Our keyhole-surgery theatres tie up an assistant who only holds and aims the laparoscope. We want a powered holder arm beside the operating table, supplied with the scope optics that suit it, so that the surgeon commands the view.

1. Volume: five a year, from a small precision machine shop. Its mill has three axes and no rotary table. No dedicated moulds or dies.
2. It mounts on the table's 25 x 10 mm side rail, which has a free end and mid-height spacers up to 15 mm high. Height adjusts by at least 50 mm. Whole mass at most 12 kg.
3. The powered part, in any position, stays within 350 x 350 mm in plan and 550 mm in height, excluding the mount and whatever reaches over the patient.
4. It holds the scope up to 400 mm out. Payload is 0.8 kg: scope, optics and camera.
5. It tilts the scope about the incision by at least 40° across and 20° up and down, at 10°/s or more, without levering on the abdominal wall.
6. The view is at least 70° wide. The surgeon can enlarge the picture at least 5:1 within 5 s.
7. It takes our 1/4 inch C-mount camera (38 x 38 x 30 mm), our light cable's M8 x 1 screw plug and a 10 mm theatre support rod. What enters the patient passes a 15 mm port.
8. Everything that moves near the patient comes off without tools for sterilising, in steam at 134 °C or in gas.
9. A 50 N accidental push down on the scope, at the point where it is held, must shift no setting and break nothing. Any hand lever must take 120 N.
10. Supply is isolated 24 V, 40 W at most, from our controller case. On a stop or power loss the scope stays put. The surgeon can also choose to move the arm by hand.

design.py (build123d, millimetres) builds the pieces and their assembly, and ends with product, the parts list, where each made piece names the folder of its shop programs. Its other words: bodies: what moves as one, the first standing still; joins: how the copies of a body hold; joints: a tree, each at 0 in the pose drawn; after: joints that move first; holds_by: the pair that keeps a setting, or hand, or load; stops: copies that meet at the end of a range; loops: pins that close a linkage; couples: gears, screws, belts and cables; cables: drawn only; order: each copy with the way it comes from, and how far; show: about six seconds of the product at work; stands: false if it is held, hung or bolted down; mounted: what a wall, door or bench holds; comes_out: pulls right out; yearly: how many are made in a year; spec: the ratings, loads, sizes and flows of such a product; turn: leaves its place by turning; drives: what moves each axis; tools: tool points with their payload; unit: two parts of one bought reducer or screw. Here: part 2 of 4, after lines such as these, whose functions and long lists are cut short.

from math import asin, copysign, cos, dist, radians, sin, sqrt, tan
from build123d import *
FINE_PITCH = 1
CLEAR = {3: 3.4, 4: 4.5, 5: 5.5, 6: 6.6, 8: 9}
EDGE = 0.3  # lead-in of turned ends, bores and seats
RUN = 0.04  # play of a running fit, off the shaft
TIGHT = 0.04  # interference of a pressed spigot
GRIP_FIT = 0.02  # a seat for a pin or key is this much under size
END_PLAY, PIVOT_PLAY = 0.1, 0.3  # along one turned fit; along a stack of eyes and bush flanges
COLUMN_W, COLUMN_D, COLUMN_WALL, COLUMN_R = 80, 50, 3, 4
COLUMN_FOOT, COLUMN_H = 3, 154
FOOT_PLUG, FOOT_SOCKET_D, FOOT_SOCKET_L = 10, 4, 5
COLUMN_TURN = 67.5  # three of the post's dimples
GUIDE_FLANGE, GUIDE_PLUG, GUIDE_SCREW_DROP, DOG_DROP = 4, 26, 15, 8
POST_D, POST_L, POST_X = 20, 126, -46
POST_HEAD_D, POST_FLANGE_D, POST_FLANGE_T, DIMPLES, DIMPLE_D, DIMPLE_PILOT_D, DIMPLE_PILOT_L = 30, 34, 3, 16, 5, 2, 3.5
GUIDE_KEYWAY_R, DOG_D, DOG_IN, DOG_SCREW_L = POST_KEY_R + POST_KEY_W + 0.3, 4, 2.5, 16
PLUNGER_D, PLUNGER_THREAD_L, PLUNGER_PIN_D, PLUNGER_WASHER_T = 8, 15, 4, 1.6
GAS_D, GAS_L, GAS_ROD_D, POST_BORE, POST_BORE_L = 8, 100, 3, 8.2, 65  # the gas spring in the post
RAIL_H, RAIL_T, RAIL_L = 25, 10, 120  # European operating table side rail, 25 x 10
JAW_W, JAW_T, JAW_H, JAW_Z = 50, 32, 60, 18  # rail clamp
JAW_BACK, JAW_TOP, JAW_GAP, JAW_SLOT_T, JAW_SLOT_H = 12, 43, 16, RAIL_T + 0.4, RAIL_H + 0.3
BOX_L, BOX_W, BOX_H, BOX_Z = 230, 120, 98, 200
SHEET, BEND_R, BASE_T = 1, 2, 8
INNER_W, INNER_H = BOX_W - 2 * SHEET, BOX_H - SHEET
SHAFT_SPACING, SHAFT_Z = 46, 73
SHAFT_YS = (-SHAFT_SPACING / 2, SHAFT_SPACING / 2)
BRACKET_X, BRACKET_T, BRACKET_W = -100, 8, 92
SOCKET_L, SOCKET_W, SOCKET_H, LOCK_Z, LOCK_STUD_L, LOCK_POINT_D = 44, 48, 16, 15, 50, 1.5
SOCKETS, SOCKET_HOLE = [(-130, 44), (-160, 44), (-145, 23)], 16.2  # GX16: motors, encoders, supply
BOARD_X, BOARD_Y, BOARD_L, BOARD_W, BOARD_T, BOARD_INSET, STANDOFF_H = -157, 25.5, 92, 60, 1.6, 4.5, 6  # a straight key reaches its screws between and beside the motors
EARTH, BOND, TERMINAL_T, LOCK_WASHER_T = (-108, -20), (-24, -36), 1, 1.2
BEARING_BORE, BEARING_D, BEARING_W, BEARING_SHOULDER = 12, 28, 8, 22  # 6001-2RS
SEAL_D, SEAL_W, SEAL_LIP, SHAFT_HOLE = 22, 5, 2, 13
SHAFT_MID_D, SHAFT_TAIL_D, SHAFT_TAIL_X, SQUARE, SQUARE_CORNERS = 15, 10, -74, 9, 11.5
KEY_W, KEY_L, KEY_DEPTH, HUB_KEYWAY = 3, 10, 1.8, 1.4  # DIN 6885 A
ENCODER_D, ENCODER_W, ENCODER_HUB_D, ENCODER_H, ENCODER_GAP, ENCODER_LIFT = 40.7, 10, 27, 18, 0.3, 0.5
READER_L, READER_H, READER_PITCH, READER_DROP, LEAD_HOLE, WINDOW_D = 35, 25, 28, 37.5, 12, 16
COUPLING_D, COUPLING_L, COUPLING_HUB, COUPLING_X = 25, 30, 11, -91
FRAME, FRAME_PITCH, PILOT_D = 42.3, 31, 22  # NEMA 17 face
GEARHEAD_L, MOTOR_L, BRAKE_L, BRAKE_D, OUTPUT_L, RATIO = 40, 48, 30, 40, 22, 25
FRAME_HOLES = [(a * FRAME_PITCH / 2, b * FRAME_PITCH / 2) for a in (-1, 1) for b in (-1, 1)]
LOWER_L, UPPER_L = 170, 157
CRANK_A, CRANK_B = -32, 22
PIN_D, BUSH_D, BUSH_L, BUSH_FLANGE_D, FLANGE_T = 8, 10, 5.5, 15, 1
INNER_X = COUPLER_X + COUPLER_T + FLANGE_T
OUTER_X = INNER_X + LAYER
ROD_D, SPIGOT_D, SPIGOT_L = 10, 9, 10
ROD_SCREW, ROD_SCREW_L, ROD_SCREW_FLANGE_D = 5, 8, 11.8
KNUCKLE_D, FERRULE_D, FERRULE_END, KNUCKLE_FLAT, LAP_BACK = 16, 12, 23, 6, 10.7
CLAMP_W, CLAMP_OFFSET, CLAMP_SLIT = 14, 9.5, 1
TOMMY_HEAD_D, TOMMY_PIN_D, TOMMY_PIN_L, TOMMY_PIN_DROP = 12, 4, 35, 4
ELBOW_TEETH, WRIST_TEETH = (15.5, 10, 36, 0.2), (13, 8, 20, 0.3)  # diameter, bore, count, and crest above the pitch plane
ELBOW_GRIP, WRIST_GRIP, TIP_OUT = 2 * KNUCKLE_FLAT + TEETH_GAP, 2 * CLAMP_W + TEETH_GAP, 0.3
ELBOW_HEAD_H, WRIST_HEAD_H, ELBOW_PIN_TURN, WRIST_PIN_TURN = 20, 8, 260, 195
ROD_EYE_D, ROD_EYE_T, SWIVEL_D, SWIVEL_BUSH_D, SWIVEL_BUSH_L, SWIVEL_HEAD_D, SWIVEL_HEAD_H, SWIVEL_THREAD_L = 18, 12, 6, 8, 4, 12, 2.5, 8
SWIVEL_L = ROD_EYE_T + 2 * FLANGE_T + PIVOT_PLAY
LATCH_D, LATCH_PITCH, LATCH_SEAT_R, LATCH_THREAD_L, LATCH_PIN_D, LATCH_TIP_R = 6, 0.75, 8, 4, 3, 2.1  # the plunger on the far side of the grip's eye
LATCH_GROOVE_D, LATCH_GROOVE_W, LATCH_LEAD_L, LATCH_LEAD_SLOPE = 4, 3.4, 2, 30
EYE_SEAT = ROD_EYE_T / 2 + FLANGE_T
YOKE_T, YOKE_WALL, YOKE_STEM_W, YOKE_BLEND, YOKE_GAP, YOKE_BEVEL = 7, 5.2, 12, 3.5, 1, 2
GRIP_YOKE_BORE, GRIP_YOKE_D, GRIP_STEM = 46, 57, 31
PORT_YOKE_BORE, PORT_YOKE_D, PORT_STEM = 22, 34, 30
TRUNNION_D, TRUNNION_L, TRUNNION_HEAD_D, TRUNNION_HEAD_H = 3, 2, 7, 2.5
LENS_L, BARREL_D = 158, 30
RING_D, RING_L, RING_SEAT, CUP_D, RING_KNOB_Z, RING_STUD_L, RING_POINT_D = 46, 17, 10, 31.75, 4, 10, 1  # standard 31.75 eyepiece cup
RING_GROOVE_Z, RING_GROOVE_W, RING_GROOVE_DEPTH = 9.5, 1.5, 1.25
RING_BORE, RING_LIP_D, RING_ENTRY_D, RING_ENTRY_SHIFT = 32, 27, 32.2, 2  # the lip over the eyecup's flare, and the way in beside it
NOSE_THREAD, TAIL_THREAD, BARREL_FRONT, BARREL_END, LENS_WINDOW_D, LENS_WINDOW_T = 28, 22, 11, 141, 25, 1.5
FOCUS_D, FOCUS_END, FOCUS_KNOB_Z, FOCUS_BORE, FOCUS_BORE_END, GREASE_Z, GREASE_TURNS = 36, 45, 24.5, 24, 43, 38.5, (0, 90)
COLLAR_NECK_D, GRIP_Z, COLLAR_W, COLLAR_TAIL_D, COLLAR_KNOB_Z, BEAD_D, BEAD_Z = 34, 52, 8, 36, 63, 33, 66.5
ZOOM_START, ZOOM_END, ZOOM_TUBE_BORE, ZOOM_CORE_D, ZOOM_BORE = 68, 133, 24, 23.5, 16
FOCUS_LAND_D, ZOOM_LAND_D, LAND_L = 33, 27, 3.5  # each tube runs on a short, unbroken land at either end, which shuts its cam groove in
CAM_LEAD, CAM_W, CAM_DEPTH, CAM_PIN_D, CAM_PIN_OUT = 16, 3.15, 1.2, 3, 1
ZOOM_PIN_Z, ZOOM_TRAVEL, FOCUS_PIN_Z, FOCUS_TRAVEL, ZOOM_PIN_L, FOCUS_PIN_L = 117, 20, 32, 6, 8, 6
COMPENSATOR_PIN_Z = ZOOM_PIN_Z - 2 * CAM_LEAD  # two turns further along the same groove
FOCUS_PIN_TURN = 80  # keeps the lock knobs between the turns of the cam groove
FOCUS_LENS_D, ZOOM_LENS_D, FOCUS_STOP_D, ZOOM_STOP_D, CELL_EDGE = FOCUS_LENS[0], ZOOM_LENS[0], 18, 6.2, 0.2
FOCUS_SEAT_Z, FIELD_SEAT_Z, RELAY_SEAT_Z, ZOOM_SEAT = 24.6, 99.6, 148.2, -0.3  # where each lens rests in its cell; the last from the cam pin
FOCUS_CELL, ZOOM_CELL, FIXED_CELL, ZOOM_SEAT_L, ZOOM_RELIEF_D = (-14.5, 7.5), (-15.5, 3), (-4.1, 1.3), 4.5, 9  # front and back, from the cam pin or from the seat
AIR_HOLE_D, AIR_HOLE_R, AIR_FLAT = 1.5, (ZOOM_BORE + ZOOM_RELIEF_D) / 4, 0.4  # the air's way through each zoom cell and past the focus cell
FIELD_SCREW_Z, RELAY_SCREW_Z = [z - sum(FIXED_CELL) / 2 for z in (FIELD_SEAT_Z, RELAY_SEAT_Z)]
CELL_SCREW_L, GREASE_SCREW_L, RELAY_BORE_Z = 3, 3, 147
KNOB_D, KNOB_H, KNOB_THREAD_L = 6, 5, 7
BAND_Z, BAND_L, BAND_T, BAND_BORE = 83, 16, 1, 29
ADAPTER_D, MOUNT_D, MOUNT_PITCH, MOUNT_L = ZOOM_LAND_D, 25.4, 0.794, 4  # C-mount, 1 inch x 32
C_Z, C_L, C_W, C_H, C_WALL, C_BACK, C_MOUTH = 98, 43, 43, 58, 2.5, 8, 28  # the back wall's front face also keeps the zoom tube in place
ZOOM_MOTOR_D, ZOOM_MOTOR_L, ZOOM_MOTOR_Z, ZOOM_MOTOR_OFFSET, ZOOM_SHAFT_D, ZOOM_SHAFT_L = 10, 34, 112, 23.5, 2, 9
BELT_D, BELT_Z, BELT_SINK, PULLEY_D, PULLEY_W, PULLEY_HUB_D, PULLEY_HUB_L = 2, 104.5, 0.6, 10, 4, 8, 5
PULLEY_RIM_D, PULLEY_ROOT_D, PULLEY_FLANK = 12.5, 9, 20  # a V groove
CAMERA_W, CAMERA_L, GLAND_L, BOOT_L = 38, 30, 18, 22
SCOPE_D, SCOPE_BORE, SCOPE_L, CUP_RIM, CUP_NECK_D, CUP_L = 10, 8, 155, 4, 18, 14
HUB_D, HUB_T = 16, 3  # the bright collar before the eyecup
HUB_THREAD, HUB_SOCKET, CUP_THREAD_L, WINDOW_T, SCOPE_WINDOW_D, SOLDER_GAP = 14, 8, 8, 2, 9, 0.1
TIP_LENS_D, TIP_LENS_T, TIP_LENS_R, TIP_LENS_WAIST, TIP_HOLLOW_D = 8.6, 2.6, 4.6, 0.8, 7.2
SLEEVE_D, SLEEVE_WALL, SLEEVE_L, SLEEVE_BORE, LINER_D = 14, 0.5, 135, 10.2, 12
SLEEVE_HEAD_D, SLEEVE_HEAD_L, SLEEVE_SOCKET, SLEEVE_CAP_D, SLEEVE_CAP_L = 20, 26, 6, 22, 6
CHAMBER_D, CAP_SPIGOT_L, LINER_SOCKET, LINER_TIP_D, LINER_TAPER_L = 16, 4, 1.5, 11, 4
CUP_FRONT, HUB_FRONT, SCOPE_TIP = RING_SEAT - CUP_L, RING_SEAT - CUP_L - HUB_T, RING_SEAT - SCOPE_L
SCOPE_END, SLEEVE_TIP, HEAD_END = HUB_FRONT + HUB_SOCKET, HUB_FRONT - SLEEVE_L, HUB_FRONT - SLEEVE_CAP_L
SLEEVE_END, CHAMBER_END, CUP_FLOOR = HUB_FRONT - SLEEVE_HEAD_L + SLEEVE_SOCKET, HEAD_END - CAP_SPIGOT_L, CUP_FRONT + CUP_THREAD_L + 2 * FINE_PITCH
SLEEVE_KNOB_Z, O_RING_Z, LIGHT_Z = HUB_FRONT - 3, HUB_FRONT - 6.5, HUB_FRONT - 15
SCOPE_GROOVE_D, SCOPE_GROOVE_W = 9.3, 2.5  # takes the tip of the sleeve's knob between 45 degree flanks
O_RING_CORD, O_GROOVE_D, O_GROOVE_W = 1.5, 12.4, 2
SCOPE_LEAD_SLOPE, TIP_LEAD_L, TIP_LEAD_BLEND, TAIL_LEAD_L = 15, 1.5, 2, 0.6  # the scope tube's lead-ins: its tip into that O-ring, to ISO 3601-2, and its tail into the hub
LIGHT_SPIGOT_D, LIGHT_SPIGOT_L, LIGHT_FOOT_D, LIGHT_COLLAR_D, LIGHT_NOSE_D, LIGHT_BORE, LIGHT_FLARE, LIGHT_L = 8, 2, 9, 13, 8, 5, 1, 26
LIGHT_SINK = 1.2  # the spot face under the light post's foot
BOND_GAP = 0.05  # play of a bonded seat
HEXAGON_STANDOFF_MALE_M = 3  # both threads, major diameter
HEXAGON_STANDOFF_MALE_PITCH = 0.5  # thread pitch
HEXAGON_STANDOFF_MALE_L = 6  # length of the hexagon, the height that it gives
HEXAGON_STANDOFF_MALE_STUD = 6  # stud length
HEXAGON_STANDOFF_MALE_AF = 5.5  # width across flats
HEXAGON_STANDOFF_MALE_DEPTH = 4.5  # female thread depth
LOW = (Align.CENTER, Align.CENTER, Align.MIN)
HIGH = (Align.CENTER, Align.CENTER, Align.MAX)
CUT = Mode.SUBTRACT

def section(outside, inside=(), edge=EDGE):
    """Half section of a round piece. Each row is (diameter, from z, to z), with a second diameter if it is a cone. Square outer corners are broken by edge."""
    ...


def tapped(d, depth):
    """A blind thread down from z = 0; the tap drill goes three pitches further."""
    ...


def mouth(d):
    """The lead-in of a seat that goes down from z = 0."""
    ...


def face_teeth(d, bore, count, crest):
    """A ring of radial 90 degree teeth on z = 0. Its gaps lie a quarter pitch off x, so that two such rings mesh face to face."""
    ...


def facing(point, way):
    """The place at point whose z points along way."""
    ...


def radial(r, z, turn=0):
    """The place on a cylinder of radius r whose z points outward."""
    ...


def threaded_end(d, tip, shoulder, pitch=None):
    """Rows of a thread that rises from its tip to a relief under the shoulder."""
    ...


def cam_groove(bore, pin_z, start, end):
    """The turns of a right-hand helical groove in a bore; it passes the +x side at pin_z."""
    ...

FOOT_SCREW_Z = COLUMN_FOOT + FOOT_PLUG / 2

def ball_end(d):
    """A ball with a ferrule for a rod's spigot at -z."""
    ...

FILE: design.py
def knuckle(hole):
    """Half a ball: the elbow screw draws the teeth of two of them together."""
    with BuildPart() as half:
        add(ball_end(KNUCKLE_D))
        with Locations((0, 0, -LAP_BACK)):
            Box(KNUCKLE_D, 2 * KNUCKLE_D, 2 * KNUCKLE_D, align=(Align.MIN, Align.CENTER, Align.MIN), mode=CUT)
        with Locations((-KNUCKLE_FLAT, 0, 0)):
            Box(KNUCKLE_D, KNUCKLE_D, KNUCKLE_D, align=(Align.MAX, Align.CENTER, Align.CENTER), mode=CUT)
        with Locations(radial(0, 0)):
            Hole(hole / 2)
            add(face_teeth(*ELBOW_TEETH))
    return half.part


def make_tapped_knuckle():
    return knuckle(6)


def make_plain_knuckle():
    return knuckle(6.1)


def swivel_eye(*latch_seats):
    with BuildPart() as eye:
        add(ball_end(ROD_EYE_D))
        with Locations(radial(ROD_EYE_T / 2, 0), radial(ROD_EYE_T / 2, 0, 180), *latch_seats):
            Box(ROD_EYE_D, ROD_EYE_D, ROD_EYE_D, align=LOW, mode=CUT)
        with Locations(radial(0, 0)):
            Hole(SWIVEL_BUSH_D / 2)
        for seat in latch_seats:
            with Locations(seat):
                Hole(LATCH_D / 2, LATCH_SEAT_R)
    return eye.part


def make_rod_eye():
    return swivel_eye()


def make_grip_eye():
    """With a flat and a thread for the latch, between the two bushes"""
    return swivel_eye(radial(LATCH_SEAT_R, 0, 90))


def clamp_outline():
    with BuildSketch(Plane.YZ) as side:
        with Locations((-CLAMP_W / 2, 0)):
            Rectangle(CLAMP_OFFSET + CLAMP_W / 2, CLAMP_W, align=(Align.MIN, Align.CENTER))
        with Locations((CLAMP_OFFSET, 0)):
            Circle(CLAMP_W / 2)
    return side.sketch


def slit_clamp(lower_hole, toothed):
    """The screw runs along z and draws the slit shut on a rod that runs along x. toothed is the side, +1 or -1, that meets the other clamp."""
    with BuildPart() as clamp:
        extrude(clamp_outline(), CLAMP_W / 2, both=True)
        with Locations(facing((0, CLAMP_OFFSET, 0), (1, 0, 0))):
            Hole(ROD_D / 2)
        with Locations((0, CLAMP_OFFSET, 0)):
            Box(CLAMP_W, 2 * CLAMP_W, CLAMP_SLIT, align=(Align.CENTER, Align.MAX, Align.CENTER), mode=CUT)
        Cylinder(3.1, CLAMP_W, align=LOW, mode=CUT)
        Cylinder(lower_hole / 2, CLAMP_W, align=HIGH, mode=CUT)
        with Locations(Rot(0, 90 - 90 * toothed, 0) * Pos(0, 0, CLAMP_W / 2)):
            add(face_teeth(*WRIST_TEETH))
    return clamp.part


def make_plain_clamp():
    return slit_clamp(6.2, -1)


def make_tapped_clamp():
    return slit_clamp(6, 1)


def tommy_screw(length, head_h):
    with BuildPart() as screw:
        revolve(section([(4.6, -length, 0.7 - length, 6), (6, 0.7 - length, 0), (TOMMY_HEAD_D, 0, head_h)], edge=0.5), Axis.Z)
        with Locations(radial(0, head_h - TOMMY_PIN_DROP)):
            Hole((TOMMY_PIN_D - GRIP_FIT) / 2)
    return screw.part


def make_elbow_screw():
    return tommy_screw(ELBOW_GRIP + TIP_OUT, ELBOW_HEAD_H)


def make_wrist_screw():
    return tommy_screw(WRIST_GRIP + TIP_OUT, WRIST_HEAD_H)


# ---------------------------------------------------------------- gimbals

def yoke_ring(bore, d, stem):
    """Its bore is bevelled on both sides, so that the collar tilts far."""
    half, land, wide = YOKE_T / 2, YOKE_T / 2 - YOKE_BEVEL, bore + 2 * YOKE_BEVEL
    with BuildPart() as ring:
        with BuildSketch() as outline:
            Circle(d / 2)
            Rectangle(YOKE_STEM_W, stem, align=(Align.CENTER, Align.MIN))
            fillet(outline.vertices().filter_by(lambda v: 1 < v.Y < stem - 0.01), YOKE_BLEND)
            Rectangle(bore + 2 * YOKE_WALL, 4 * stem, mode=Mode.INTERSECT)
        extrude(amount=half, both=True)
        revolve(section([(wide, -half, -land, bore), (bore, -land, land), (bore, land, half, wide)], edge=0), Axis.Z, mode=CUT)
    return ring.part


def yoke(bore, d, stem, spigot):
    """A ring with its trunnions on x. It swivels about y on a spigot of its own."""
    with BuildPart() as ring:
        add(yoke_ring(bore, d, stem))
        with Locations(radial(0, 0)):
            Hole(2)
        with Locations(radial(stem, 0, 90)):
            add(spigot)
    return ring.part


def make_grip_yoke():
    """Its spigot's cone pushes the latch's sprung pin aside, and the pin snaps into a square groove: only a pull on the latch's knob frees the scope."""
    d, (low, high) = SWIVEL_D - RUN, [EYE_SEAT + s * LATCH_GROOVE_W / 2 for s in (-1, 1)]
    tip = d - 2 * LATCH_LEAD_L * tan(radians(LATCH_LEAD_SLOPE))
    with BuildPart() as spigot:
        revolve(section([(d, 0, low), (LATCH_GROOVE_D, low, high), (d, high, SWIVEL_L), (d, SWIVEL_L, SWIVEL_L + LATCH_LEAD_L, tip)], edge=0), Axis.Z)
    return yoke(GRIP_YOKE_BORE, GRIP_YOKE_D, GRIP_STEM, spigot.part)


def make_port_yoke():
    """A locked thumb screw keeps its spigot in the rod's eye."""
    with BuildPart() as spigot:
        Cylinder((SWIVEL_D - RUN) / 2, SWIVEL_L, align=LOW)
        chamfer(spigot.edges().group_by(Axis.Z)[-1], EDGE)
        with Locations((0, 0, SWIVEL_L)):
            add(tapped(3, SWIVEL_THREAD_L + 1), mode=CUT)
    return yoke(PORT_YOKE_BORE, PORT_YOKE_D, PORT_STEM, spigot.part)


def make_trunnion_screw():
    step = END_PLAY - YOKE_WALL - YOKE_GAP
    with BuildPart() as screw:
        revolve(section([(TRUNNION_D - 2 * RUN, step - TRUNNION_L, step), (4, step, -1.1), (3, -1.1, 0), (TRUNNION_HEAD_D, 0, TRUNNION_HEAD_H)], edge=0.2), Axis.Z)
        with Locations((0, 0, TRUNNION_HEAD_H)):
            Box(1, TRUNNION_HEAD_D, 2, mode=CUT)
    return screw.part


def make_grip_collar():
    """The barrel's bead rests on its tail, so the scope cannot slide toward the patient while the view is levelled."""
    nose, front, back = FOCUS_END - LAND_L, GRIP_Z - COLLAR_W / 2, GRIP_Z + COLLAR_W / 2
    with BuildPart() as collar:
        outside = [(FOCUS_LAND_D - RUN, nose, FOCUS_END), (COLLAR_NECK_D, FOCUS_END, front), (GRIP_YOKE_BORE - 2 * YOKE_GAP, front, back), (COLLAR_TAIL_D, back, BEAD_Z)]
        revolve(section(outside, [(BARREL_D, nose, BEAD_Z)]), Axis.Z)
        with Locations(radial(0, GRIP_Z)):
            Hole(TRUNNION_D / 2)
        with Locations(radial(0, COLLAR_KNOB_Z)):
            Hole(1.5)
    return collar.part


def make_port_collar():
    with BuildPart() as collar:
        revolve(section([(PORT_YOKE_BORE - 2 * YOKE_GAP, -COLLAR_W / 2, COLLAR_W / 2)], [(SLEEVE_D + 0.2, -COLLAR_W / 2, COLLAR_W / 2)], edge=0.5), Axis.Z)
        with Locations(radial(0, 0)):
            Hole(TRUNNION_D / 2)
    return collar.part


# ---------------------------------------------------------------- zoom lens

GUIDE_SLOTS = [(FOCUS_PIN_Z, FOCUS_TRAVEL), (COMPENSATOR_PIN_Z, ZOOM_TRAVEL), (ZOOM_PIN_Z, ZOOM_TRAVEL)]
GUIDE_SLOT_W = CAM_PIN_D + 0.05
RING_END, ADAPTER_FRONT = RING_L + LAND_L, ZOOM_END - LAND_L


def make_lens_barrel():
    """Its straight slots keep the lens cells from turning, and their ends are the stops; a window shuts its nose"""
    root, core_start, window = TAIL_THREAD - 1.4 * FINE_PITCH, ZOOM_START + LAND_L, BARREL_FRONT + LENS_WINDOW_T
    with BuildPart() as barrel:
        outside = [*threaded_end(NOSE_THREAD, BARREL_FRONT, RING_END, FINE_PITCH), (BARREL_D - RUN, RING_END, BEAD_Z), (BEAD_D, BEAD_Z, ZOOM_START), (ZOOM_LAND_D - RUN, ZOOM_START, core_start),
                   (ZOOM_CORE_D, core_start, ADAPTER_FRONT), (root, ADAPTER_FRONT, ADAPTER_FRONT + 1.5), (TAIL_THREAD, ADAPTER_FRONT + 1.5, BARREL_END - 0.7), (TAIL_THREAD, BARREL_END - 0.7, BARREL_END, root)]
        revolve(section(outside, [(LENS_WINDOW_D + BOND_GAP, BARREL_FRONT, window), (FOCUS_BORE, window, FOCUS_BORE_END), (ZOOM_BORE, FOCUS_BORE_END, BARREL_END)]), Axis.Z)
        with BuildSketch(Plane.YZ):
            for z, travel in GUIDE_SLOTS:
                with Locations((0, z)):
                    SlotCenterToCenter(travel, GUIDE_SLOT_W, rotation=90)
        extrude(amount=BARREL_D, mode=CUT)
        with Locations(radial(0, FIELD_SCREW_Z, 180)):
            Cylinder(1.5, BARREL_D, align=LOW, mode=CUT)
    return barrel.part


def cam_blank(d, bore, land, front, back):
    """A cam tube without its groove."""
    start, end = front + END_PLAY, back - END_PLAY
    with BuildPart() as blank:
        revolve(section([(d, start, end)], [(land, start, start + LAND_L), (bore, start + LAND_L, end - LAND_L), (land, end - LAND_L, end)]), Axis.Z)
    return blank.part


ZOOM_TUBE, FOCUS_TUBE = (BARREL_D, ZOOM_TUBE_BORE, ZOOM_LAND_D, ZOOM_START, ZOOM_END), (FOCUS_D, BARREL_D, FOCUS_LAND_D, RING_L, FOCUS_END)
GREASE_HOLES = [radial(FOCUS_D / 2, GREASE_Z, turn - FOCUS_PIN_TURN) for turn in GREASE_TURNS]


def make_zoom_tube():
    """Its cam is a groove in the bore, and no slot under a sleeve, as the mill has no rotary axis"""
    with BuildPart() as tube:
        add(cam_blank(*ZOOM_TUBE))
        with Locations((0, 0, BELT_Z)):
            Torus(BARREL_D / 2 - BELT_SINK + BELT_D / 2, BELT_D / 2, mode=CUT)
        for turn in cam_groove(ZOOM_TUBE_BORE, ZOOM_PIN_Z, ZOOM_START + LAND_L, ZOOM_END - LAND_L):
            add(turn, mode=CUT)
    return tube.part


def make_focus_tube():
    """Two small screws stand in its side."""
    with BuildPart() as tube:
        add(cam_blank(*FOCUS_TUBE))
        for turn in cam_groove(BARREL_D, FOCUS_PIN_Z, RING_END, FOCUS_END - LAND_L):
            add(turn, mode=CUT)
        with Locations(radial(0, FOCUS_KNOB_Z, -FOCUS_PIN_TURN)):
            Hole(1.5)
        with Locations(*GREASE_HOLES):
            Hole(1, FOCUS_D / 4)
    return tube.part


def lens_cell(bore, ends, lens_d, seat, stop_d, pinned=True, relief=None):
    """The lens goes in from the front, to its seat; relief is a wider bore on its way. z = 0 is the cam pin, or else the seat"""
    front, back = ends
    way_in = [(relief, front, seat - ZOOM_SEAT_L), (lens_d + BOND_GAP, seat - ZOOM_SEAT_L, seat)] if relief else [(lens_d + BOND_GAP, front, seat)]
    with BuildPart() as cell:
        revolve(section([(bore - RUN, front, back)], [*way_in, (stop_d, seat, back)], edge=CELL_EDGE), Axis.Z)
        if pinned:
            with Locations(radial(0, 0)):
                Cylinder((CAM_PIN_D - GRIP_FIT) / 2, bore, align=LOW, mode=CUT)
    return cell.part


def make_zoom_cell():
    """Grease seals it in the barrel like a piston, so a hole beside the lens lets the air through. The fixed cell behind it stops the hole's light."""
    with BuildPart() as cell:
        add(lens_cell(ZOOM_BORE, ZOOM_CELL, ZOOM_LENS_D, ZOOM_SEAT, ZOOM_STOP_D, relief=ZOOM_RELIEF_D))
        with Locations((-AIR_HOLE_R, 0)):
            Hole(AIR_HOLE_D / 2)
    return cell.part


def make_fixed_cell():
    return lens_cell(ZOOM_BORE, FIXED_CELL, ZOOM_LENS_D, 0, ZOOM_STOP_D, pinned=False)


def make_focus_cell():
    """A flat along its side, which is left free of grease, vents the room between its lens and the window."""
    with BuildPart() as cell:
        add(lens_cell(FOCUS_BORE, FOCUS_CELL, FOCUS_LENS_D, FOCUS_SEAT_Z - FOCUS_PIN_Z, FOCUS_STOP_D))
        split(bisect_by=Plane.XZ.offset((FOCUS_BORE - RUN) / 2 - AIR_FLAT), keep=Keep.BOTTOM)
    return cell.part


def ring_blank():
    root, (low, high) = RING_D - 2 * RING_GROOVE_DEPTH, [RING_GROOVE_Z + s * RING_GROOVE_W / 2 for s in (-1, 1)]
    with BuildPart() as blank:
        outside = [(RING_D, 0, low - RING_GROOVE_DEPTH), (root, low, high), (RING_D, high + RING_GROOVE_DEPTH, RING_L), (FOCUS_LAND_D - RUN, RING_L, RING_END)]
        revolve(section(outside, [(NOSE_THREAD, 0, RING_END)], edge=0.5), Axis.Z)
    return blank.part


def flare_z(d):
    """Where the flare of the seated eyecup is d across."""
    return RING_SEAT - CUP_RIM - (CUP_D - d) / 2


def make_coupling_ring():
    """The eyecup goes in off centre, on the knob's side. The knob's cone point lands on its flare and pushes it under a crescent lip that covers
    the far half of the flare, so the cup is wedged onto the seat all round and cannot cock."""
    with BuildPart() as ring:
        add(ring_blank())
        revolve(section([(RING_LIP_D, flare_z(RING_LIP_D), flare_z(RING_BORE), RING_BORE), (RING_BORE, flare_z(RING_BORE), RING_SEAT)], edge=0), Axis.Z, mode=CUT)
        with Locations(Pos(RING_ENTRY_SHIFT, 0, 0) * Rot(0, 180, 0)):
            Hole(RING_ENTRY_D / 2, RING_SEAT)
            add(mouth(RING_ENTRY_D), mode=CUT)
        with Locations(radial(0, RING_KNOB_Z)):
            Cylinder(2.5, RING_D, align=LOW, mode=CUT)
    return ring.part


def make_camera_adapter():
    """Its nose is the zoom tube's rear land, and the relay lens shuts its tail."""
    flange, shoulder, root = C_Z + C_L, LENS_L - MOUNT_L, MOUNT_D - 1.1
    with BuildPart() as adapter:
        outside = [(ADAPTER_D - RUN, ADAPTER_FRONT, flange), (BARREL_D, flange, shoulder), (root, shoulder, shoulder + 1.5), (MOUNT_D, shoulder + 1.5, LENS_L)]
        inside = [(TAIL_THREAD, ADAPTER_FRONT, BARREL_END + 2), (TAIL_THREAD - FINE_PITCH, BARREL_END + 2, RELAY_BORE_Z), (ZOOM_BORE, RELAY_BORE_Z, LENS_L)]
        revolve(section(outside, inside), Axis.Z)
        with Locations(radial(0, RELAY_SCREW_Z)):
            Cylinder(1.5, BARREL_D, align=LOW, mode=CUT)
    return adapter.part


def make_lock_knob():
    with BuildPart() as knob:
        revolve(section([(2.3, -KNOB_THREAD_L, 0.35 - KNOB_THREAD_L, 3), (3, 0.35 - KNOB_THREAD_L, 0), (KNOB_D, 0, KNOB_H)]), Axis.Z)
    return knob.part


def make_zoom_bracket():
    """A C round the zoom tube and the motor; its back wall holds the motor and sits on the camera adapter."""
    middle = (C_W - C_H) / 2
    with BuildPart() as bracket:
        with BuildSketch():
            with Locations((middle, 0)):
                SlotOverall(C_H, C_W)
            Circle(ADAPTER_D / 2, mode=CUT)
            with Locations((-ZOOM_MOTOR_OFFSET, 0)):
                Circle(ZOOM_MOTOR_D / 2, mode=CUT)
        extrude(amount=C_L)
        with BuildSketch():
            with Locations((middle, 0)):
                SlotOverall(C_H - 2 * C_WALL, C_W - 2 * C_WALL)
                Rectangle(C_MOUTH, C_W, align=(Align.CENTER, Align.MIN))
        extrude(amount=C_L - C_BACK, mode=CUT)
        with Locations(radial(0, C_L - C_BACK / 2, -90), radial(ZOOM_MOTOR_OFFSET, C_L - C_BACK / 2, 180)):
            Cylinder(2, C_W, align=LOW, mode=CUT)
    return bracket.part


def make_zoom_pulley():
    """z = 0 is the middle of its V groove, in which the belt wedges."""
    end = PULLEY_W / 2 + PULLEY_HUB_L
    rim, root = [BELT_D / 2 / cos(radians(PULLEY_FLANK)) + (d - PULLEY_D - BELT_D) / 2 * tan(radians(PULLEY_FLANK)) for d in (PULLEY_RIM_D, PULLEY_ROOT_D)]
    with BuildPart() as pulley:
        outside = [(PULLEY_RIM_D, -PULLEY_W / 2, -rim), (PULLEY_ROOT_D, -root, root), (PULLEY_RIM_D, rim, PULLEY_W / 2), (PULLEY_HUB_D, PULLEY_W / 2, end)]
        revolve(section(outside, [(ZOOM_SHAFT_D, -PULLEY_W / 2, end)], edge=0.2), Axis.Z)
        with Locations(radial(0, end - PULLEY_HUB_L / 2)):
            Cylinder(1, PULLEY_HUB_D, align=LOW, mode=CUT)
    return pulley.part


def tube(d, bore, start, end, edge=0):
    with BuildPart() as piece:
        revolve(section([(d, start, end)], [(bore, start, end)], edge), Axis.Z)
    return piece.part


def make_drip_band():
    """Stretched on the zoom tube, before the mouth of the bracket."""
    return tube(BARREL_D + 2 * BAND_T, BAND_BORE, 0, BAND_L)


# ---------------------------------------------------------------- short scope and light sleeve

def make_scope_tube():
    """Its tip is narrower than the gas seal's bore, and a blended cone spreads the seal.
    Its bore is blackened against glare. The sapphire lens is soldered on a shoulder, flush with the tip"""
    shoulder, (low, high) = SCOPE_TIP + TIP_LENS_T, [SLEEVE_KNOB_Z + s * SCOPE_GROOVE_W / 2 for s in (-1, 1)]
    lead_end, flank = SCOPE_TIP + TIP_LEAD_L, (SCOPE_D - SCOPE_GROOVE_D) / 2
    tip_d, tail_d = [SCOPE_D - 2 * length * tan(radians(SCOPE_LEAD_SLOPE)) for length in (TIP_LEAD_L, TAIL_LEAD_L)]
    with BuildPart() as piece:
        outside = [(tip_d, SCOPE_TIP, lead_end, SCOPE_D), (SCOPE_D, lead_end, low - flank), (SCOPE_GROOVE_D, low, high),
                   (SCOPE_D, high + flank, SCOPE_END - TAIL_LEAD_L), (SCOPE_D, SCOPE_END - TAIL_LEAD_L, SCOPE_END, tail_d)]
        half = section(outside, [(TIP_LENS_D + SOLDER_GAP, SCOPE_TIP, shoulder), (SCOPE_BORE, shoulder, SCOPE_END)], edge=0)
        with BuildSketch(Plane.XZ) as blended:
            add(Plane.XZ.to_local_coords(half))
            fillet(blended.vertices().sort_by_distance((SCOPE_D / 2, lead_end))[0], TIP_LEAD_BLEND)
        revolve(axis=Axis.Z)
    return piece.part


def make_scope_hub():
    """Tube, window and lens are joined with gold-tin solder on gilded seats, in dry nitrogen, so only metal and sapphire shut the scope in."""
    end, root = SCOPE_END + WINDOW_T, HUB_THREAD - 1.4 * FINE_PITCH
    with BuildPart() as hub:
        outside = [(HUB_D, HUB_FRONT, CUP_FRONT), (root, CUP_FRONT, CUP_FRONT + 1.5), (HUB_THREAD, CUP_FRONT + 1.5, end - 0.7), (HUB_THREAD, end - 0.7, end, root)]
        revolve(section(outside, [(SCOPE_D + SOLDER_GAP, HUB_FRONT, SCOPE_END), (SCOPE_WINDOW_D + SOLDER_GAP, SCOPE_END, end)]), Axis.Z)
    return hub.part


def make_eyecup():
    """Screwed on the hub, M14 x 1, outside the sealed space"""
    rim = RING_SEAT - CUP_RIM
    with BuildPart() as cup:
        outside = [(CUP_NECK_D, CUP_FRONT, flare_z(CUP_NECK_D)), (CUP_D, rim, RING_SEAT)]
        inside = [(HUB_THREAD, CUP_FRONT, CUP_FRONT + CUP_THREAD_L), (HUB_THREAD - FINE_PITCH, CUP_FRONT + CUP_THREAD_L, CUP_FLOOR), (SCOPE_WINDOW_D, CUP_FLOOR, RING_SEAT)]
        revolve(section(outside, inside), Axis.Z)
    return cup.part


def make_sleeve_tube():
    """Its tip is eased, so that no sawn edge meets the incision; its rear mouth is flared, and slides over the fibres as they lie on the liner."""
    tip, end, bore = SLEEVE_TIP, SLEEVE_END, SLEEVE_D - 2 * SLEEVE_WALL
    with BuildPart() as sleeve:
        revolve(section([(SLEEVE_D - SLEEVE_WALL, tip, tip + 1, SLEEVE_D), (SLEEVE_D, tip + 1, end)], [(bore, tip, end - 1), (bore, end - 1, end, bore + SLEEVE_WALL)], edge=0), Axis.Z)
    return sleeve.part


def liner_rows(end, play=0.0):
    return [(LINER_TIP_D + play, SLEEVE_TIP, SLEEVE_TIP + LINER_TAPER_L, LINER_D + play), (LINER_D + play, SLEEVE_TIP + LINER_TAPER_L, end)]


def make_liner_tube():
    """Its tapered tip parts the loose fibres, which are then potted between it and the sleeve tube."""
    end = CHAMBER_END + LINER_SOCKET
    with BuildPart() as liner:
        revolve(section(liner_rows(end), [(SLEEVE_BORE, SLEEVE_TIP, end)], edge=0), Axis.Z)
    return liner.part


def chamber(start, end, play=0.0):
    """Rows of the room that the fibres fill: the sleeve's bore, which widens into the head."""
    bore, flare = SLEEVE_D - 2 * SLEEVE_WALL, SLEEVE_END + EDGE
    return [(bore - play, start, flare), (CHAMBER_D - play, flare + (CHAMBER_D - bore) / 2, end)]

def make_sleeve_head():
    front = HUB_FRONT - SLEEVE_HEAD_L
    with BuildPart() as head:
        inside = [(SLEEVE_D + BOND_GAP, front, SLEEVE_END), *chamber(SLEEVE_END, HEAD_END)]
        revolve(section([(SLEEVE_HEAD_D - 3, front, front + 3, SLEEVE_HEAD_D), (SLEEVE_HEAD_D, front + 3, HEAD_END)], inside), Axis.Z)
        with Locations(radial(0, LIGHT_Z)):
            Cylinder(LIGHT_SPIGOT_D / 2, SLEEVE_HEAD_D, align=LOW, mode=CUT)
        with Locations(radial(SLEEVE_HEAD_D / 2, LIGHT_Z)):
            Hole((LIGHT_FOOT_D + SOLDER_GAP) / 2, LIGHT_SINK)
    return head.part


def make_sleeve_cap():
    """The knurled ring that shuts the head; it holds the liner and the gas seal."""
    floor, low, high = CHAMBER_END + LINER_SOCKET, O_RING_Z - O_GROOVE_W / 2, O_RING_Z + O_GROOVE_W / 2
    with BuildPart() as cap:
        outside = [(CHAMBER_D - BOND_GAP, CHAMBER_END, HEAD_END), (SLEEVE_CAP_D, HEAD_END, HUB_FRONT)]
        revolve(section(outside, [(LINER_D + BOND_GAP, CHAMBER_END, floor), (SLEEVE_BORE, floor, HUB_FRONT)]), Axis.Z)
        revolve(section([(O_GROOVE_D, low, high)], edge=0), Axis.Z, mode=CUT)
        with Locations(radial(0, SLEEVE_KNOB_Z, 180)):
            Cylinder(1.5, SLEEVE_CAP_D, align=LOW, mode=CUT)
    return cap.part


def light_way(play=0.0):
    """Rows of the light post's bore, which flares toward the chamber."""
    return [(LIGHT_BORE + 2 * LIGHT_FLARE - play, -LIGHT_SPIGOT_L, LIGHT_FLARE - LIGHT_SPIGOT_L, LIGHT_BORE - play), (LIGHT_BORE - play, LIGHT_FLARE - LIGHT_SPIGOT_L, LIGHT_L)]


def make_light_post():
    """z = 0 is the crown of the sleeve's head. Its foot is sunk in a spot face and silver-soldered all round."""
    with BuildPart() as post:
        revolve(section([(LIGHT_SPIGOT_D - SOLDER_GAP, -LIGHT_SPIGOT_L, -LIGHT_SINK), (LIGHT_FOOT_D, -LIGHT_SINK, 9), (LIGHT_COLLAR_D, 9, 13), (LIGHT_NOSE_D, 13, LIGHT_L)], light_way()), Axis.Z)
    return post.part


# ---------------------------------------------------------------- bought: fasteners

def shank(d, length, point=None):
    """With a chamfer, or a 90 degree cone that ends in a flat of diameter point."""
    point = point or 0.76 * d
    return [(point, -length, (d - point) / 2 - length, d), (d, (d - point) / 2 - length, 0)]


def hexagon(flats):
    with BuildSketch() as outline:
        RegularPolygon(flats / 2, 6, major_radius=False)
    return outline.sketch


def socket_screw(rows, key, depth):
    with BuildPart() as screw:
        revolve(section(rows, edge=0), Axis.Z)
        extrude(Pos(0, 0, rows[-1][2]) * hexagon(key), -depth, mode=CUT)
    return screw.part


def make_cap_screw(d, length):
    head, key = {3: (5.5, 2.5), 4: (7, 3), 5: (8.5, 4), 6: (10, 5)}[d]
    return socket_screw([*shank(d, length), (head, 0, 0.9 * d), (head, 0.9 * d, d, 0.9 * head)], key, 0.55 * d)


def make_button_screw(d, length):
    head, high, key = {3: (5.7, 1.65, 2), 4: (7.6, 2.2, 2.5), 5: (9.5, 2.75, 3), 6: (10.5, 3.3, 4)}[d]
    return socket_screw([*shank(d, length), (head, 0, 0.15 * high), (head, 0.15 * high, 0.55 * high, 0.84 * head), (0.84 * head, 0.55 * high, high, 0.45 * head)], key, 0.6 * high)


def make_rod_screw():
    """ISO 7380-2; its flange keeps a slack clamp on the rod."""
    return socket_screw([*shank(ROD_SCREW, ROD_SCREW_L), (ROD_SCREW_FLANGE_D, 0, 1), (9.2, 1, 2, 7.6), (7.6, 2, 2.75, 4.3)], 3, 1.7)


def make_countersunk_screw():
    return socket_screw([(3.2, -16, -15.6, 4), (4, -15.6, -2.48), (4, -2.48, 0, 8.96)], 2.5, 1.7)


def make_set_screw(d, length):
    return socket_screw(shank(d, length), {2: 0.9, 3: 1.5, 4: 2}[d], min(0.5 * d, 0.4 * length))


def make_dog_screw():
    step = 3 - DOG_SCREW_L
    return socket_screw([(DOG_D, -DOG_SCREW_L, step), (4.8, step, step + 0.6, 6), (6, step + 0.6, 0)], 3, 3)


def make_plunger_body():
    with BuildPart() as body:
        revolve(section(shank(PLUNGER_D, PLUNGER_THREAD_L), edge=0), Axis.Z)
        extrude(hexagon(10), 5)
        Hole(PLUNGER_PIN_D / 2 + 0.03)
    return body.part


def make_plunger_pin():
    """With its knob; z = 0 is its tip, which the spring presses on the floor of a groove."""
    with BuildPart() as pin:
        revolve(section([(PLUNGER_PIN_D, 0, 24.3), (11, 24.3, 29), (11, 29, 33.5, 18), (18, 33.5, 37), (18, 37, 41.3, 8)]), Axis.Z)
    return pin.part


def make_latch_body():
    with BuildPart() as body:
        revolve(section(shank(LATCH_D, LATCH_THREAD_L, 5), edge=0), Axis.Z)
        extrude(hexagon(7), 4)
        Hole(LATCH_PIN_D / 2 + 0.03)
    return body.part


def make_latch_pin():
    """With its knob; z = 0 is the body's shoulder. The knob rests on the body, so the tip runs clear of the groove's floor."""
    with BuildPart() as pin:
        revolve(section([(LATCH_PIN_D, LATCH_TIP_R - LATCH_SEAT_R, 4), (8, 4, 6), (8, 6, 8.5, 12), (12, 8.5, 11), (12, 11, 12.5, 8)]), Axis.Z)
    return pin.part


def make_plunger_washer():
    return tube(16, 8.4, 0, PLUNGER_WASHER_T)


def make_dowel(d, length):
    with BuildPart() as dowel:
        revolve(section([(d, 0, length)], edge=0.1 * d), Axis.Z)
    return dowel.part


def make_thumb_screw(d, length, head, collar, high):
    """Knurled; a high one has a collar under its head."""
    rim = min(high, 4)
    with BuildPart() as screw:
        revolve(section([*shank(d, length), *([(collar, 0, high - rim)] if high > rim else []), (head, high - rim, high)], edge=0.4), Axis.Z)
        with BuildSketch(Plane.XY.offset(high)):
            with PolarLocations(head / 2, 30):
                Rectangle(0.5, 0.5, rotation=45)
        extrude(amount=-rim, mode=CUT)
    return screw.part


def make_star_knob(d, thread, stud, point=None):
    with BuildPart() as knob:
        with BuildSketch(Plane.XY.offset(0.32 * d)) as star:
            Circle(d / 2)
            with PolarLocations(0.56 * d, 7):
                Circle(0.15 * d, mode=CUT)
            fillet(star.vertices(), 0.06 * d)
        extrude(amount=0.33 * d)
        chamfer(knob.faces().sort_by(Axis.Z)[-1].edges(), 0.04 * d)
        revolve(section([*shank(thread, stud, point), (2 * thread, 0, 0.32 * d)], edge=0), Axis.Z)
    return knob.part


def make_ball_knob(d, thread, depth):
    with BuildPart() as knob:
        with Locations((0, 0, 0.4 * d)):
            Sphere(d / 2)
        Cylinder(d, d, align=HIGH, mode=CUT)
        Cylinder(thread / 2, depth, align=LOW, mode=CUT)
    return knob.part


def make_ring_knob():
    with BuildPart() as knob:
        add(make_ball_knob(20, 4, 6))
        revolve(section([*shank(5, RING_STUD_L, RING_POINT_D), (5, 0, 6)], edge=0), Axis.Z)
    return knob.part


def make_hexagon_standoff_male_standoff():
    up, down = (Align.CENTER, Align.CENTER, Align.MIN), (Align.CENTER, Align.CENTER, Align.MAX)
    with BuildPart() as standoff:
        Cylinder(0.59 * HEXAGON_STANDOFF_MALE_AF, HEXAGON_STANDOFF_MALE_L, align=up)
        chamfer(standoff.edges().filter_by(GeomType.CIRCLE), 0.08 * HEXAGON_STANDOFF_MALE_AF)  # turned ends, which cut the hexagon's corners
        with BuildSketch():
            RegularPolygon(HEXAGON_STANDOFF_MALE_AF / 2, 6, major_radius=False, rotation=30)
        extrude(amount=HEXAGON_STANDOFF_MALE_L, mode=Mode.INTERSECT)
        with Locations((0, 0, HEXAGON_STANDOFF_MALE_L)):
            Cylinder(HEXAGON_STANDOFF_MALE_M / 2, HEXAGON_STANDOFF_MALE_DEPTH, align=down, mode=Mode.SUBTRACT)  # female thread, at its major diameter
        Cylinder(HEXAGON_STANDOFF_MALE_M / 2 - 0.65 * HEXAGON_STANDOFF_MALE_PITCH, 1.5 * HEXAGON_STANDOFF_MALE_PITCH, align=down)  # undercut
        with Locations((0, 0, -1.5 * HEXAGON_STANDOFF_MALE_PITCH)):
            Cylinder(HEXAGON_STANDOFF_MALE_M / 2, HEXAGON_STANDOFF_MALE_STUD - 1.5 * HEXAGON_STANDOFF_MALE_PITCH, align=down)  # stud
        chamfer(standoff.edges().group_by(Axis.Z)[0], 0.6 * HEXAGON_STANDOFF_MALE_PITCH)
    return standoff.part


def make_lock_washer():
    """DIN 127 B for M5, pressed flat."""
    with BuildPart() as washer:
        Cylinder(4.6, LOCK_WASHER_T, align=LOW)
        Hole(2.8)
        with Locations(Location((4.6, 0, LOCK_WASHER_T / 2), (30, 0, 0))):
            Box(4.6, 0.3, 4 * LOCK_WASHER_T, mode=CUT)
    return washer.part


def make_key():
    with BuildPart() as key:
        with BuildSketch():
            SlotOverall(KEY_L, KEY_W)
        extrude(amount=KEY_W)
    return key.part


def make_bush(bore, d, length, flange):
    with BuildPart() as bush:
        revolve(section([(d, FLANGE_T - length, 0), (flange, 0, FLANGE_T)], [(bore, FLANGE_T - length, FLANGE_T)], edge=0.2), Axis.Z)
    return bush.part


def make_gas_spring():
    """Rod down, at the length that it has with the post at this height; its body's end centres itself in the point of the post's bore"""
    foot, top = COLUMN_FOOT + FOOT_PLUG - FOOT_SOCKET_L, BOX_Z - POST_L + POST_BORE_L + 0.3 * (POST_BORE - GAS_D + 2 * EDGE)
    with BuildPart() as spring:
        revolve(section([(GAS_ROD_D, foot, top - GAS_L), (GAS_D, top - GAS_L, top)]), Axis.Z)
    return spring.part


def make_table_rail():
    with BuildPart() as rail:
        Box(RAIL_L, RAIL_T, RAIL_H, align=(Align.CENTER, Align.MIN, Align.MAX))
        chamfer(rail.edges().filter_by(Axis.X, reverse=True), 1.5)
    return rail.part


# ---------------------------------------------------------------- bought: drives

def make_bearing_inner():
    return tube(17.1, BEARING_BORE, 0, BEARING_W)


def make_bearing_outer():
    return tube(BEARING_D, 17.7, 0, BEARING_W, 0.3)


def make_shaft_seal():
    with BuildPart() as seal:
        revolve(section([(SEAL_D, 0, SEAL_W)], [(14, 0, 3.5, BEARING_BORE - RUN), (BEARING_BORE - RUN, 3.5, SEAL_W, 14.5)]), Axis.Z)
        revolve(section([(19.5, 1.5, SEAL_W)], [(16, 1.5, SEAL_W)], edge=0), Axis.Z, mode=CUT)
    return seal.part


def make_encoder_ring():
    with BuildPart() as ring:
        revolve(section([(ENCODER_D, 0, ENCODER_W), (ENCODER_HUB_D, ENCODER_W, ENCODER_H)], [(SHAFT_MID_D, 0, ENCODER_H)]), Axis.Z)
        with Locations(radial(0, ENCODER_H - 4, 90)):
            Cylinder(2, ENCODER_HUB_D, align=LOW, mode=CUT)
    return ring.part


def make_encoder_reader():
    """Its lead leaves through the pilot in its foot, and its screws come from behind the wall."""
    with BuildPart() as reader:
        with BuildSketch():
            with Locations((0, -ENCODER_D / 2 - ENCODER_GAP - READER_H / 2)):
                RectangleRounded(READER_L, READER_H, 1.5)
        extrude(amount=ENCODER_W)
        with Locations((0, -READER_DROP, 0)):
            Cylinder((LEAD_HOLE - GRIP_FIT) / 2, 4, align=HIGH)
        with Locations(*[(s * READER_PITCH / 2, -READER_DROP, ENCODER_W) for s in (-1, 1)]):
            Hole(1.5)
    return reader.part


def jaws(turn, grow=0.0):
    with BuildSketch() as pair:
        with PolarLocations(9.6, 2, start_angle=turn):
            Rectangle(5.8 + grow, 7 + grow)
        Circle(COUPLING_D / 2 + grow, mode=Mode.INTERSECT)
    return pair.sketch


def make_coupling_hub():
    with BuildPart() as hub:
        revolve(section([(COUPLING_D, 0, COUPLING_HUB)], [(SHAFT_TAIL_D, 0, COUPLING_HUB)], edge=0), Axis.Z)
        extrude(Pos(0, 0, COUPLING_HUB) * jaws(45), COUPLING_L - 2 * COUPLING_HUB - 0.5)
        Box(COUPLING_D, 1, COUPLING_HUB, align=(Align.MIN, Align.CENTER, Align.MIN), mode=CUT)
        Box(KEY_W, SHAFT_TAIL_D / 2 + HUB_KEYWAY, COUPLING_HUB, align=(Align.CENTER, Align.MAX, Align.MIN), mode=CUT)
        with Locations(facing((8, 0, COUPLING_HUB / 2), (0, 1, 0))):
            Cylinder(1.5, COUPLING_D, align=HIGH, mode=CUT)
            Cylinder(CLEAR[3] / 2, COUPLING_D, align=LOW, mode=CUT)
            with Locations((0, 0, 4)):
                Cylinder(3, COUPLING_D, align=LOW, mode=CUT)
    return hub.part


def make_coupling_spider():
    with BuildPart() as spider:
        with BuildSketch(Plane.XY.offset(COUPLING_HUB)):
            Circle(COUPLING_D / 2 - 0.3)
            Circle(SHAFT_TAIL_D / 2 + 0.5, mode=CUT)
            add([jaws(45, 0.02), jaws(135, 0.02)], mode=CUT)
        extrude(amount=COUPLING_L - 2 * COUPLING_HUB)
    return spider.part


def motor_frame(z):
    with BuildSketch(Plane.XY.offset(z)) as frame:
        Rectangle(FRAME, FRAME)
        chamfer(frame.vertices(), 4.5)
    return frame.sketch


MOTOR_END = -GEARHEAD_L - MOTOR_L


def make_gearhead_housing():
    with BuildPart() as housing:
        extrude(motor_frame(0), -8)
        extrude(motor_frame(-GEARHEAD_L), 7)
        Cylinder(20, GEARHEAD_L, align=HIGH)
        Cylinder(PILOT_D / 2, 2, align=LOW)
        revolve(section([(10, -GEARHEAD_L, -36), (32, -36, -10), (SHAFT_TAIL_D + 0.05, -10, 2)], edge=0), Axis.Z, mode=CUT)
        with Locations(*FRAME_HOLES):
            Cylinder(1.5, 7.5, align=HIGH, mode=CUT)
    return housing.part


def make_gearhead_output():
    """The planet carrier with the output shaft and its key."""
    with BuildPart() as output:
        revolve(section([(31, -35, -10.1), (SHAFT_TAIL_D, -10.1, OUTPUT_L)], [(8, -35, -22), (0, -22, OUTPUT_L)]), Axis.Z)
        with Locations(radial(SHAFT_TAIL_D / 2 - KEY_DEPTH, COUPLING_X + COUPLING_HUB / 2 - BRACKET_X, 180)):
            add(make_key())
    return output.part


def make_motor_stator():
    with BuildPart() as stator:
        extrude(motor_frame(-GEARHEAD_L), -MOTOR_L)
        revolve(section([(5.05, MOTOR_END, MOTOR_END + 9), (22.4, MOTOR_END + 9, -GEARHEAD_L - 8), (5.05, -GEARHEAD_L - 8, -GEARHEAD_L)], edge=0), Axis.Z, mode=CUT)
        with Locations((0, -FRAME / 2, MOTOR_END + 6)):  # keyed socket for the four leads
            Box(16, 5, 8, align=(Align.CENTER, Align.MAX, Align.CENTER))
    return stator.part


def make_motor_rotor():
    """With the sun gear in front and the brake disc behind."""
    with BuildPart() as rotor:
        revolve(section([(26, MOTOR_END - 5, MOTOR_END - 2), (5, MOTOR_END - 2, MOTOR_END + 9.1), (22, MOTOR_END + 9.1, -GEARHEAD_L - 8.1), (5, -GEARHEAD_L - 8.1, -35), (7.5, -35, -23)], edge=0), Axis.Z)
    return rotor.part


def make_motor_brake():
    with BuildPart() as brake:
        revolve(section([(BRAKE_D, MOTOR_END - BRAKE_L, MOTOR_END)], [(8, MOTOR_END - BRAKE_L, MOTOR_END - 5.1), (28, MOTOR_END - 5.1, MOTOR_END - 1.9), (8, MOTOR_END - 1.9, MOTOR_END)]), Axis.Z)
    return brake.part


# ---------------------------------------------------------------- bought: connectors

def make_panel_socket(pins):
    """GX16; z = 0 is the panel's back."""
    with BuildPart() as socket:
        revolve(section([(16, -7.5, -2.5), (19, -2.5, 0), (16, 0, 11.5)], [(0, -7.5, 1), (13.2, 1, 11.5)]), Axis.Z)
        with Locations((0, 0, -7.5)):
            with PolarLocations(3.8, pins):
                Cylinder(0.5, 4.5, align=HIGH)
    return socket.part


def make_socket_nut():
    with BuildPart() as nut:
        extrude(hexagon(18), 2)
        Hole(8)
    return nut.part


def make_cable_plug():
    """GX16 with its screwed ring and a long cable clamp."""
    with BuildPart() as plug:
        revolve(section([(12.9, 1.1, 11.5), (16, 11.5, 38), (16, 38, 42, 12), (12, 42, 52)], [(0, 1.1, 30), (7, 30, 52)]), Axis.Z)
        revolve(section([(19, 4.5, 15)], [(16, 4.5, 15)]), Axis.Z)
        with BuildSketch(Plane.XY.offset(4.5)):
            with PolarLocations(9.5, 24):
                Rectangle(0.7, 0.8)
        extrude(amount=10.5, mode=CUT)
        with Locations((0, 0, 48)):
            Box(17, 5, 5)
            Cylinder(3.5, 6, mode=CUT)
    return plug.part


def make_grommet():
    with BuildPart() as grommet:
        revolve(section([(WINDOW_D + 4, -2, 0), (WINDOW_D, 0, BRACKET_T), (WINDOW_D + 1.2, BRACKET_T, BRACKET_T + 2, WINDOW_D - 1)], [(11, -2, BRACKET_T + 2)], edge=0.4), Axis.Z)
    return grommet.part


def make_ring_terminal(ring, barrel):
    with BuildPart() as terminal:
        with BuildSketch():
            Circle(ring / 2)
            Rectangle(9, 0.6 * barrel, align=(Align.MIN, Align.CENTER))
            Circle(2.65, mode=CUT)
        extrude(amount=TERMINAL_T)
        with Locations(facing((8, 0, barrel / 2), (1, 0, 0))):
            Cylinder(barrel / 2, 10, align=LOW)
    return terminal.part


# ---------------------------------------------------------------- bought: optics

def sag(radius, d):
    """How far behind its vertex a sphere is d across; a positive radius has its centre behind."""
    return radius - copysign(sqrt(radius ** 2 - d ** 2 / 4), radius)


def make_achromat(lens):
    """z = 0 is its front vertex."""
    d, _, (front, _, back), thicknesses, _ = lens
    t = sum(thicknesses)
    rims = (d / 2, sag(front, d)), (d / 2, t + sag(back, d))
    with BuildPart() as achromat:
        with BuildSketch(Plane.XZ):
            with BuildLine():
                Line((0, 0), (0, t))
                TangentArc((0, t), rims[1], tangent=(1, 0))
                Line(*rims)
                TangentArc((0, 0), rims[0], tangent=(1, 0))
            make_face()
        revolve(axis=Axis.Z)
    return achromat.part


def make_scope_lens():
    """Plano-concave; its flat face, at z = 0, looks at the patient."""
    rim = (TIP_HOLLOW_D / 2, TIP_LENS_WAIST + sag(TIP_LENS_R, TIP_HOLLOW_D))
    with BuildPart() as lens:
        with BuildSketch(Plane.XZ):
            with BuildLine():
                Polyline((0, TIP_LENS_WAIST), (0, 0), (TIP_LENS_D / 2, 0), (TIP_LENS_D / 2, TIP_LENS_T), (rim[0] + 0.1, TIP_LENS_T), rim)
                TangentArc((0, TIP_LENS_WAIST), rim, tangent=(1, 0))
            make_face()
        revolve(axis=Axis.Z)
    return lens.part


def make_window(d, t):
    with BuildPart() as window:
        Cylinder(d / 2, t, align=LOW)
    return window.part


def make_fibre_bundle():
    """One hank of loose fibres, 14 mm2, which fills 71% of the post's bore and of the gap between the tubes. Each fibre runs unbroken down the light post, round the liner
    in the head's chamber and along it to the tip. The sleeve tube goes over them last; then the hank is potted and both ends are polished."""
    with BuildPart() as tail:
        revolve(section([(LIGHT_BORE + 2 * LIGHT_FLARE - BOND_GAP, -LIGHT_SPIGOT_L - 1.5, -LIGHT_SPIGOT_L), *light_way(BOND_GAP)], edge=0), Axis.Z)
    with BuildPart() as bundle:
        revolve(section(chamber(SLEEVE_TIP, CHAMBER_END, BOND_GAP), liner_rows(CHAMBER_END, BOND_GAP), edge=0), Axis.Z)
        with Locations(radial(SLEEVE_HEAD_D / 2, LIGHT_Z)):
            add(tail.part)
    return bundle.part


def make_o_ring():
    with BuildPart() as ring:
        Torus((SCOPE_D + O_RING_CORD) / 2 - 0.15, O_RING_CORD / 2)
    return ring.part


def make_light_plug():
    with BuildPart() as plug:
        revolve(section([(12, 13, 30), (12, 30, 34, 10)], [(LIGHT_NOSE_D, 13, LIGHT_L + 0.1), (0, LIGHT_L + 0.1, 34)]), Axis.Z)
    return plug.part


def make_zoom_motor():
    with BuildPart() as motor:
        revolve(section([(ZOOM_MOTOR_D, 0, ZOOM_MOTOR_L)], [(ZOOM_SHAFT_D + 0.05, 0, 5), (0, 5, ZOOM_MOTOR_L)]), Axis.Z)
    return motor.part


def make_zoom_motor_shaft():
    with BuildPart() as shaft_end:
        revolve(section([(ZOOM_SHAFT_D, -ZOOM_SHAFT_L, 4.9)], edge=0.2), Axis.Z)
    return shaft_end.part


BELT_R, BELT_SMALL_R = BARREL_D / 2 - BELT_SINK + BELT_D / 2, (PULLEY_D + BELT_D) / 2


def make_zoom_belt():
    slope = asin((BELT_R - BELT_SMALL_R) / ZOOM_MOTOR_OFFSET)
    big, small = (-BELT_R * sin(slope), BELT_R * cos(slope)), (-ZOOM_MOTOR_OFFSET - BELT_SMALL_R * sin(slope), BELT_SMALL_R * cos(slope))
    with BuildPart() as belt:
        with BuildLine() as middle:
            Line(small, big)
            ThreePointArc(big, (BELT_R, 0), (big[0], -big[1]))
            Line((big[0], -big[1]), (small[0], -small[1]))
            ThreePointArc((small[0], -small[1]), (-ZOOM_MOTOR_OFFSET - BELT_SMALL_R, 0), small)
        with BuildSketch(Plane(origin=(*small, 0), z_dir=(cos(slope), sin(slope), 0))):
            Circle(BELT_D / 2)
        sweep(path=middle.wire())
    return belt.part


CAMERA_LEAD = Pos(6, -4, CAMERA_L - 4) * Rot(0, 15, 0) * Rot(30, 0, 0)


def make_camera_head():
    with BuildPart() as camera:
        Box(CAMERA_W, CAMERA_W, CAMERA_L, align=LOW)
        fillet(camera.edges(), 1.5)
        Cylinder(MOUNT_D / 2, MOUNT_L + 2, align=LOW, mode=CUT)
        Box(12, 10, 17.5, align=LOW, mode=CUT)  # the sensor lies 17.526 behind the flange
    return camera.part


def make_camera_gland():
    with BuildPart() as gland:
        with Locations(CAMERA_LEAD):
            Cylinder(5, GLAND_L, align=LOW)
        Box(2 * CAMERA_W, 2 * CAMERA_W, CAMERA_L, align=LOW, mode=CUT)
    return gland.part


def make_camera_boot():
    with BuildPart() as boot:
        revolve(section([(9, GLAND_L, GLAND_L + BOOT_L, 7)]), Axis.Z)
    return boot.part


# ---------------------------------------------------------------- where things stand

def elbow_of(y, angle):
    return y + LOWER_L * sin(radians(angle)), BOX_Z + SHAFT_Z + LOWER_L * cos(radians(angle))


def apex_of(a, b):
    rise = sqrt(UPPER_L ** 2 / dist(a, b) ** 2 - 0.25)
    return (a[0] + b[0]) / 2 - rise * (b[1] - a[1]), (a[1] + b[1]) / 2 + rise * (b[0] - a[0])


def bar(x, start, end):
    """A bar's place in the layer at x, from one pivot toward another."""
    return Location(Plane(origin=(x, *start), x_dir=(0, end[0] - start[0], end[1] - start[1]), z_dir=(1, 0, 0)))


def on_x(x, spot):
    """A place whose z runs along the shafts, with y up."""
    return bar(x, spot, (spot[0] + 1, spot[1]))


FLIP, ALONG_X, BACK_X = Rot(0, 180, 0), Rot(0, 90, 0), Rot(0, -90, 0)
BOX = Pos(0, 0, BOX_Z)
COLUMN = Pos(POST_X, 0, 0) * Rot(0, 0, COLUMN_TURN)
JAW = COLUMN * Pos(COLUMN_W / 2, 0, JAW_Z) * Rot(0, 0, -90)
GUIDE_SCREWS, FOOT_SCREWS = [[COLUMN * radial(COLUMN_W / 2, z, turn) for turn in (0, 180)] for z in (COLUMN_H - GUIDE_SCREW_DROP, FOOT_SCREW_Z)]
BOARD = BOX * Pos(BOARD_X, BOARD_Y, BASE_T + STANDOFF_H)
DOG = COLUMN * radial(0, COLUMN_H - DOG_DROP, -90)
PLUNGER = COLUMN * radial(0, COLUMN_H - DOG_DROP, 90)
RAIL_Y = JAW_BACK + JAW_SLOT_T - RAIL_T
LOCK_TIP_R, RING_TIP_R = (POST_HEAD_D - DIMPLE_D + LOCK_POINT_D) / 2, (CUP_D + RING_POINT_D) / 2 - (RING_SEAT - CUP_RIM - RING_KNOB_Z) - TIGHT
EARTH_TERMINALS = [BOX * Pos(*BOND, 0) * FLIP, BOX * Pos(*EARTH, BASE_T) * Rot(0, 0, -120)]
PANEL_SOCKETS = [BOX * facing((x, -INNER_W / 2, z), (0, -1, 0)) for x, z in SOCKETS]

FOOT_A, FOOT_B = FEET = [(y, BOX_Z + SHAFT_Z) for y in SHAFT_YS]
ELBOW_A, ELBOW_B, ELBOW_D = elbow_of(FOOT_A[0], CRANK_A), elbow_of(FOOT_B[0], CRANK_B), elbow_of(FOOT_A[0], CRANK_B)
APEX = apex_of(ELBOW_A, ELBOW_B)
TWIN = (APEX[0] - SHAFT_SPACING, APEX[1])
SHAFTS = [bar(0, FOOT_A, ELBOW_A), bar(0, FOOT_B, ELBOW_B)]
BUSHED_EYES = [(OUTER_X, ELBOW_B), (OUTER_X, FOOT_A), (OUTER_X, ELBOW_D), (OUTER_X, ELBOW_A), (OUTER_X, APEX), (INNER_X, ELBOW_B), (INNER_X, APEX), (INNER_X, ELBOW_D), (INNER_X, TWIN)]
COUPLING_ENDS = [place * Pos(0, 0, COUPLING_X) * Rot(0, 0, -90) * end for place in SHAFTS for end in (Pos(), Pos(0, 0, COUPLING_L) * FLIP)]
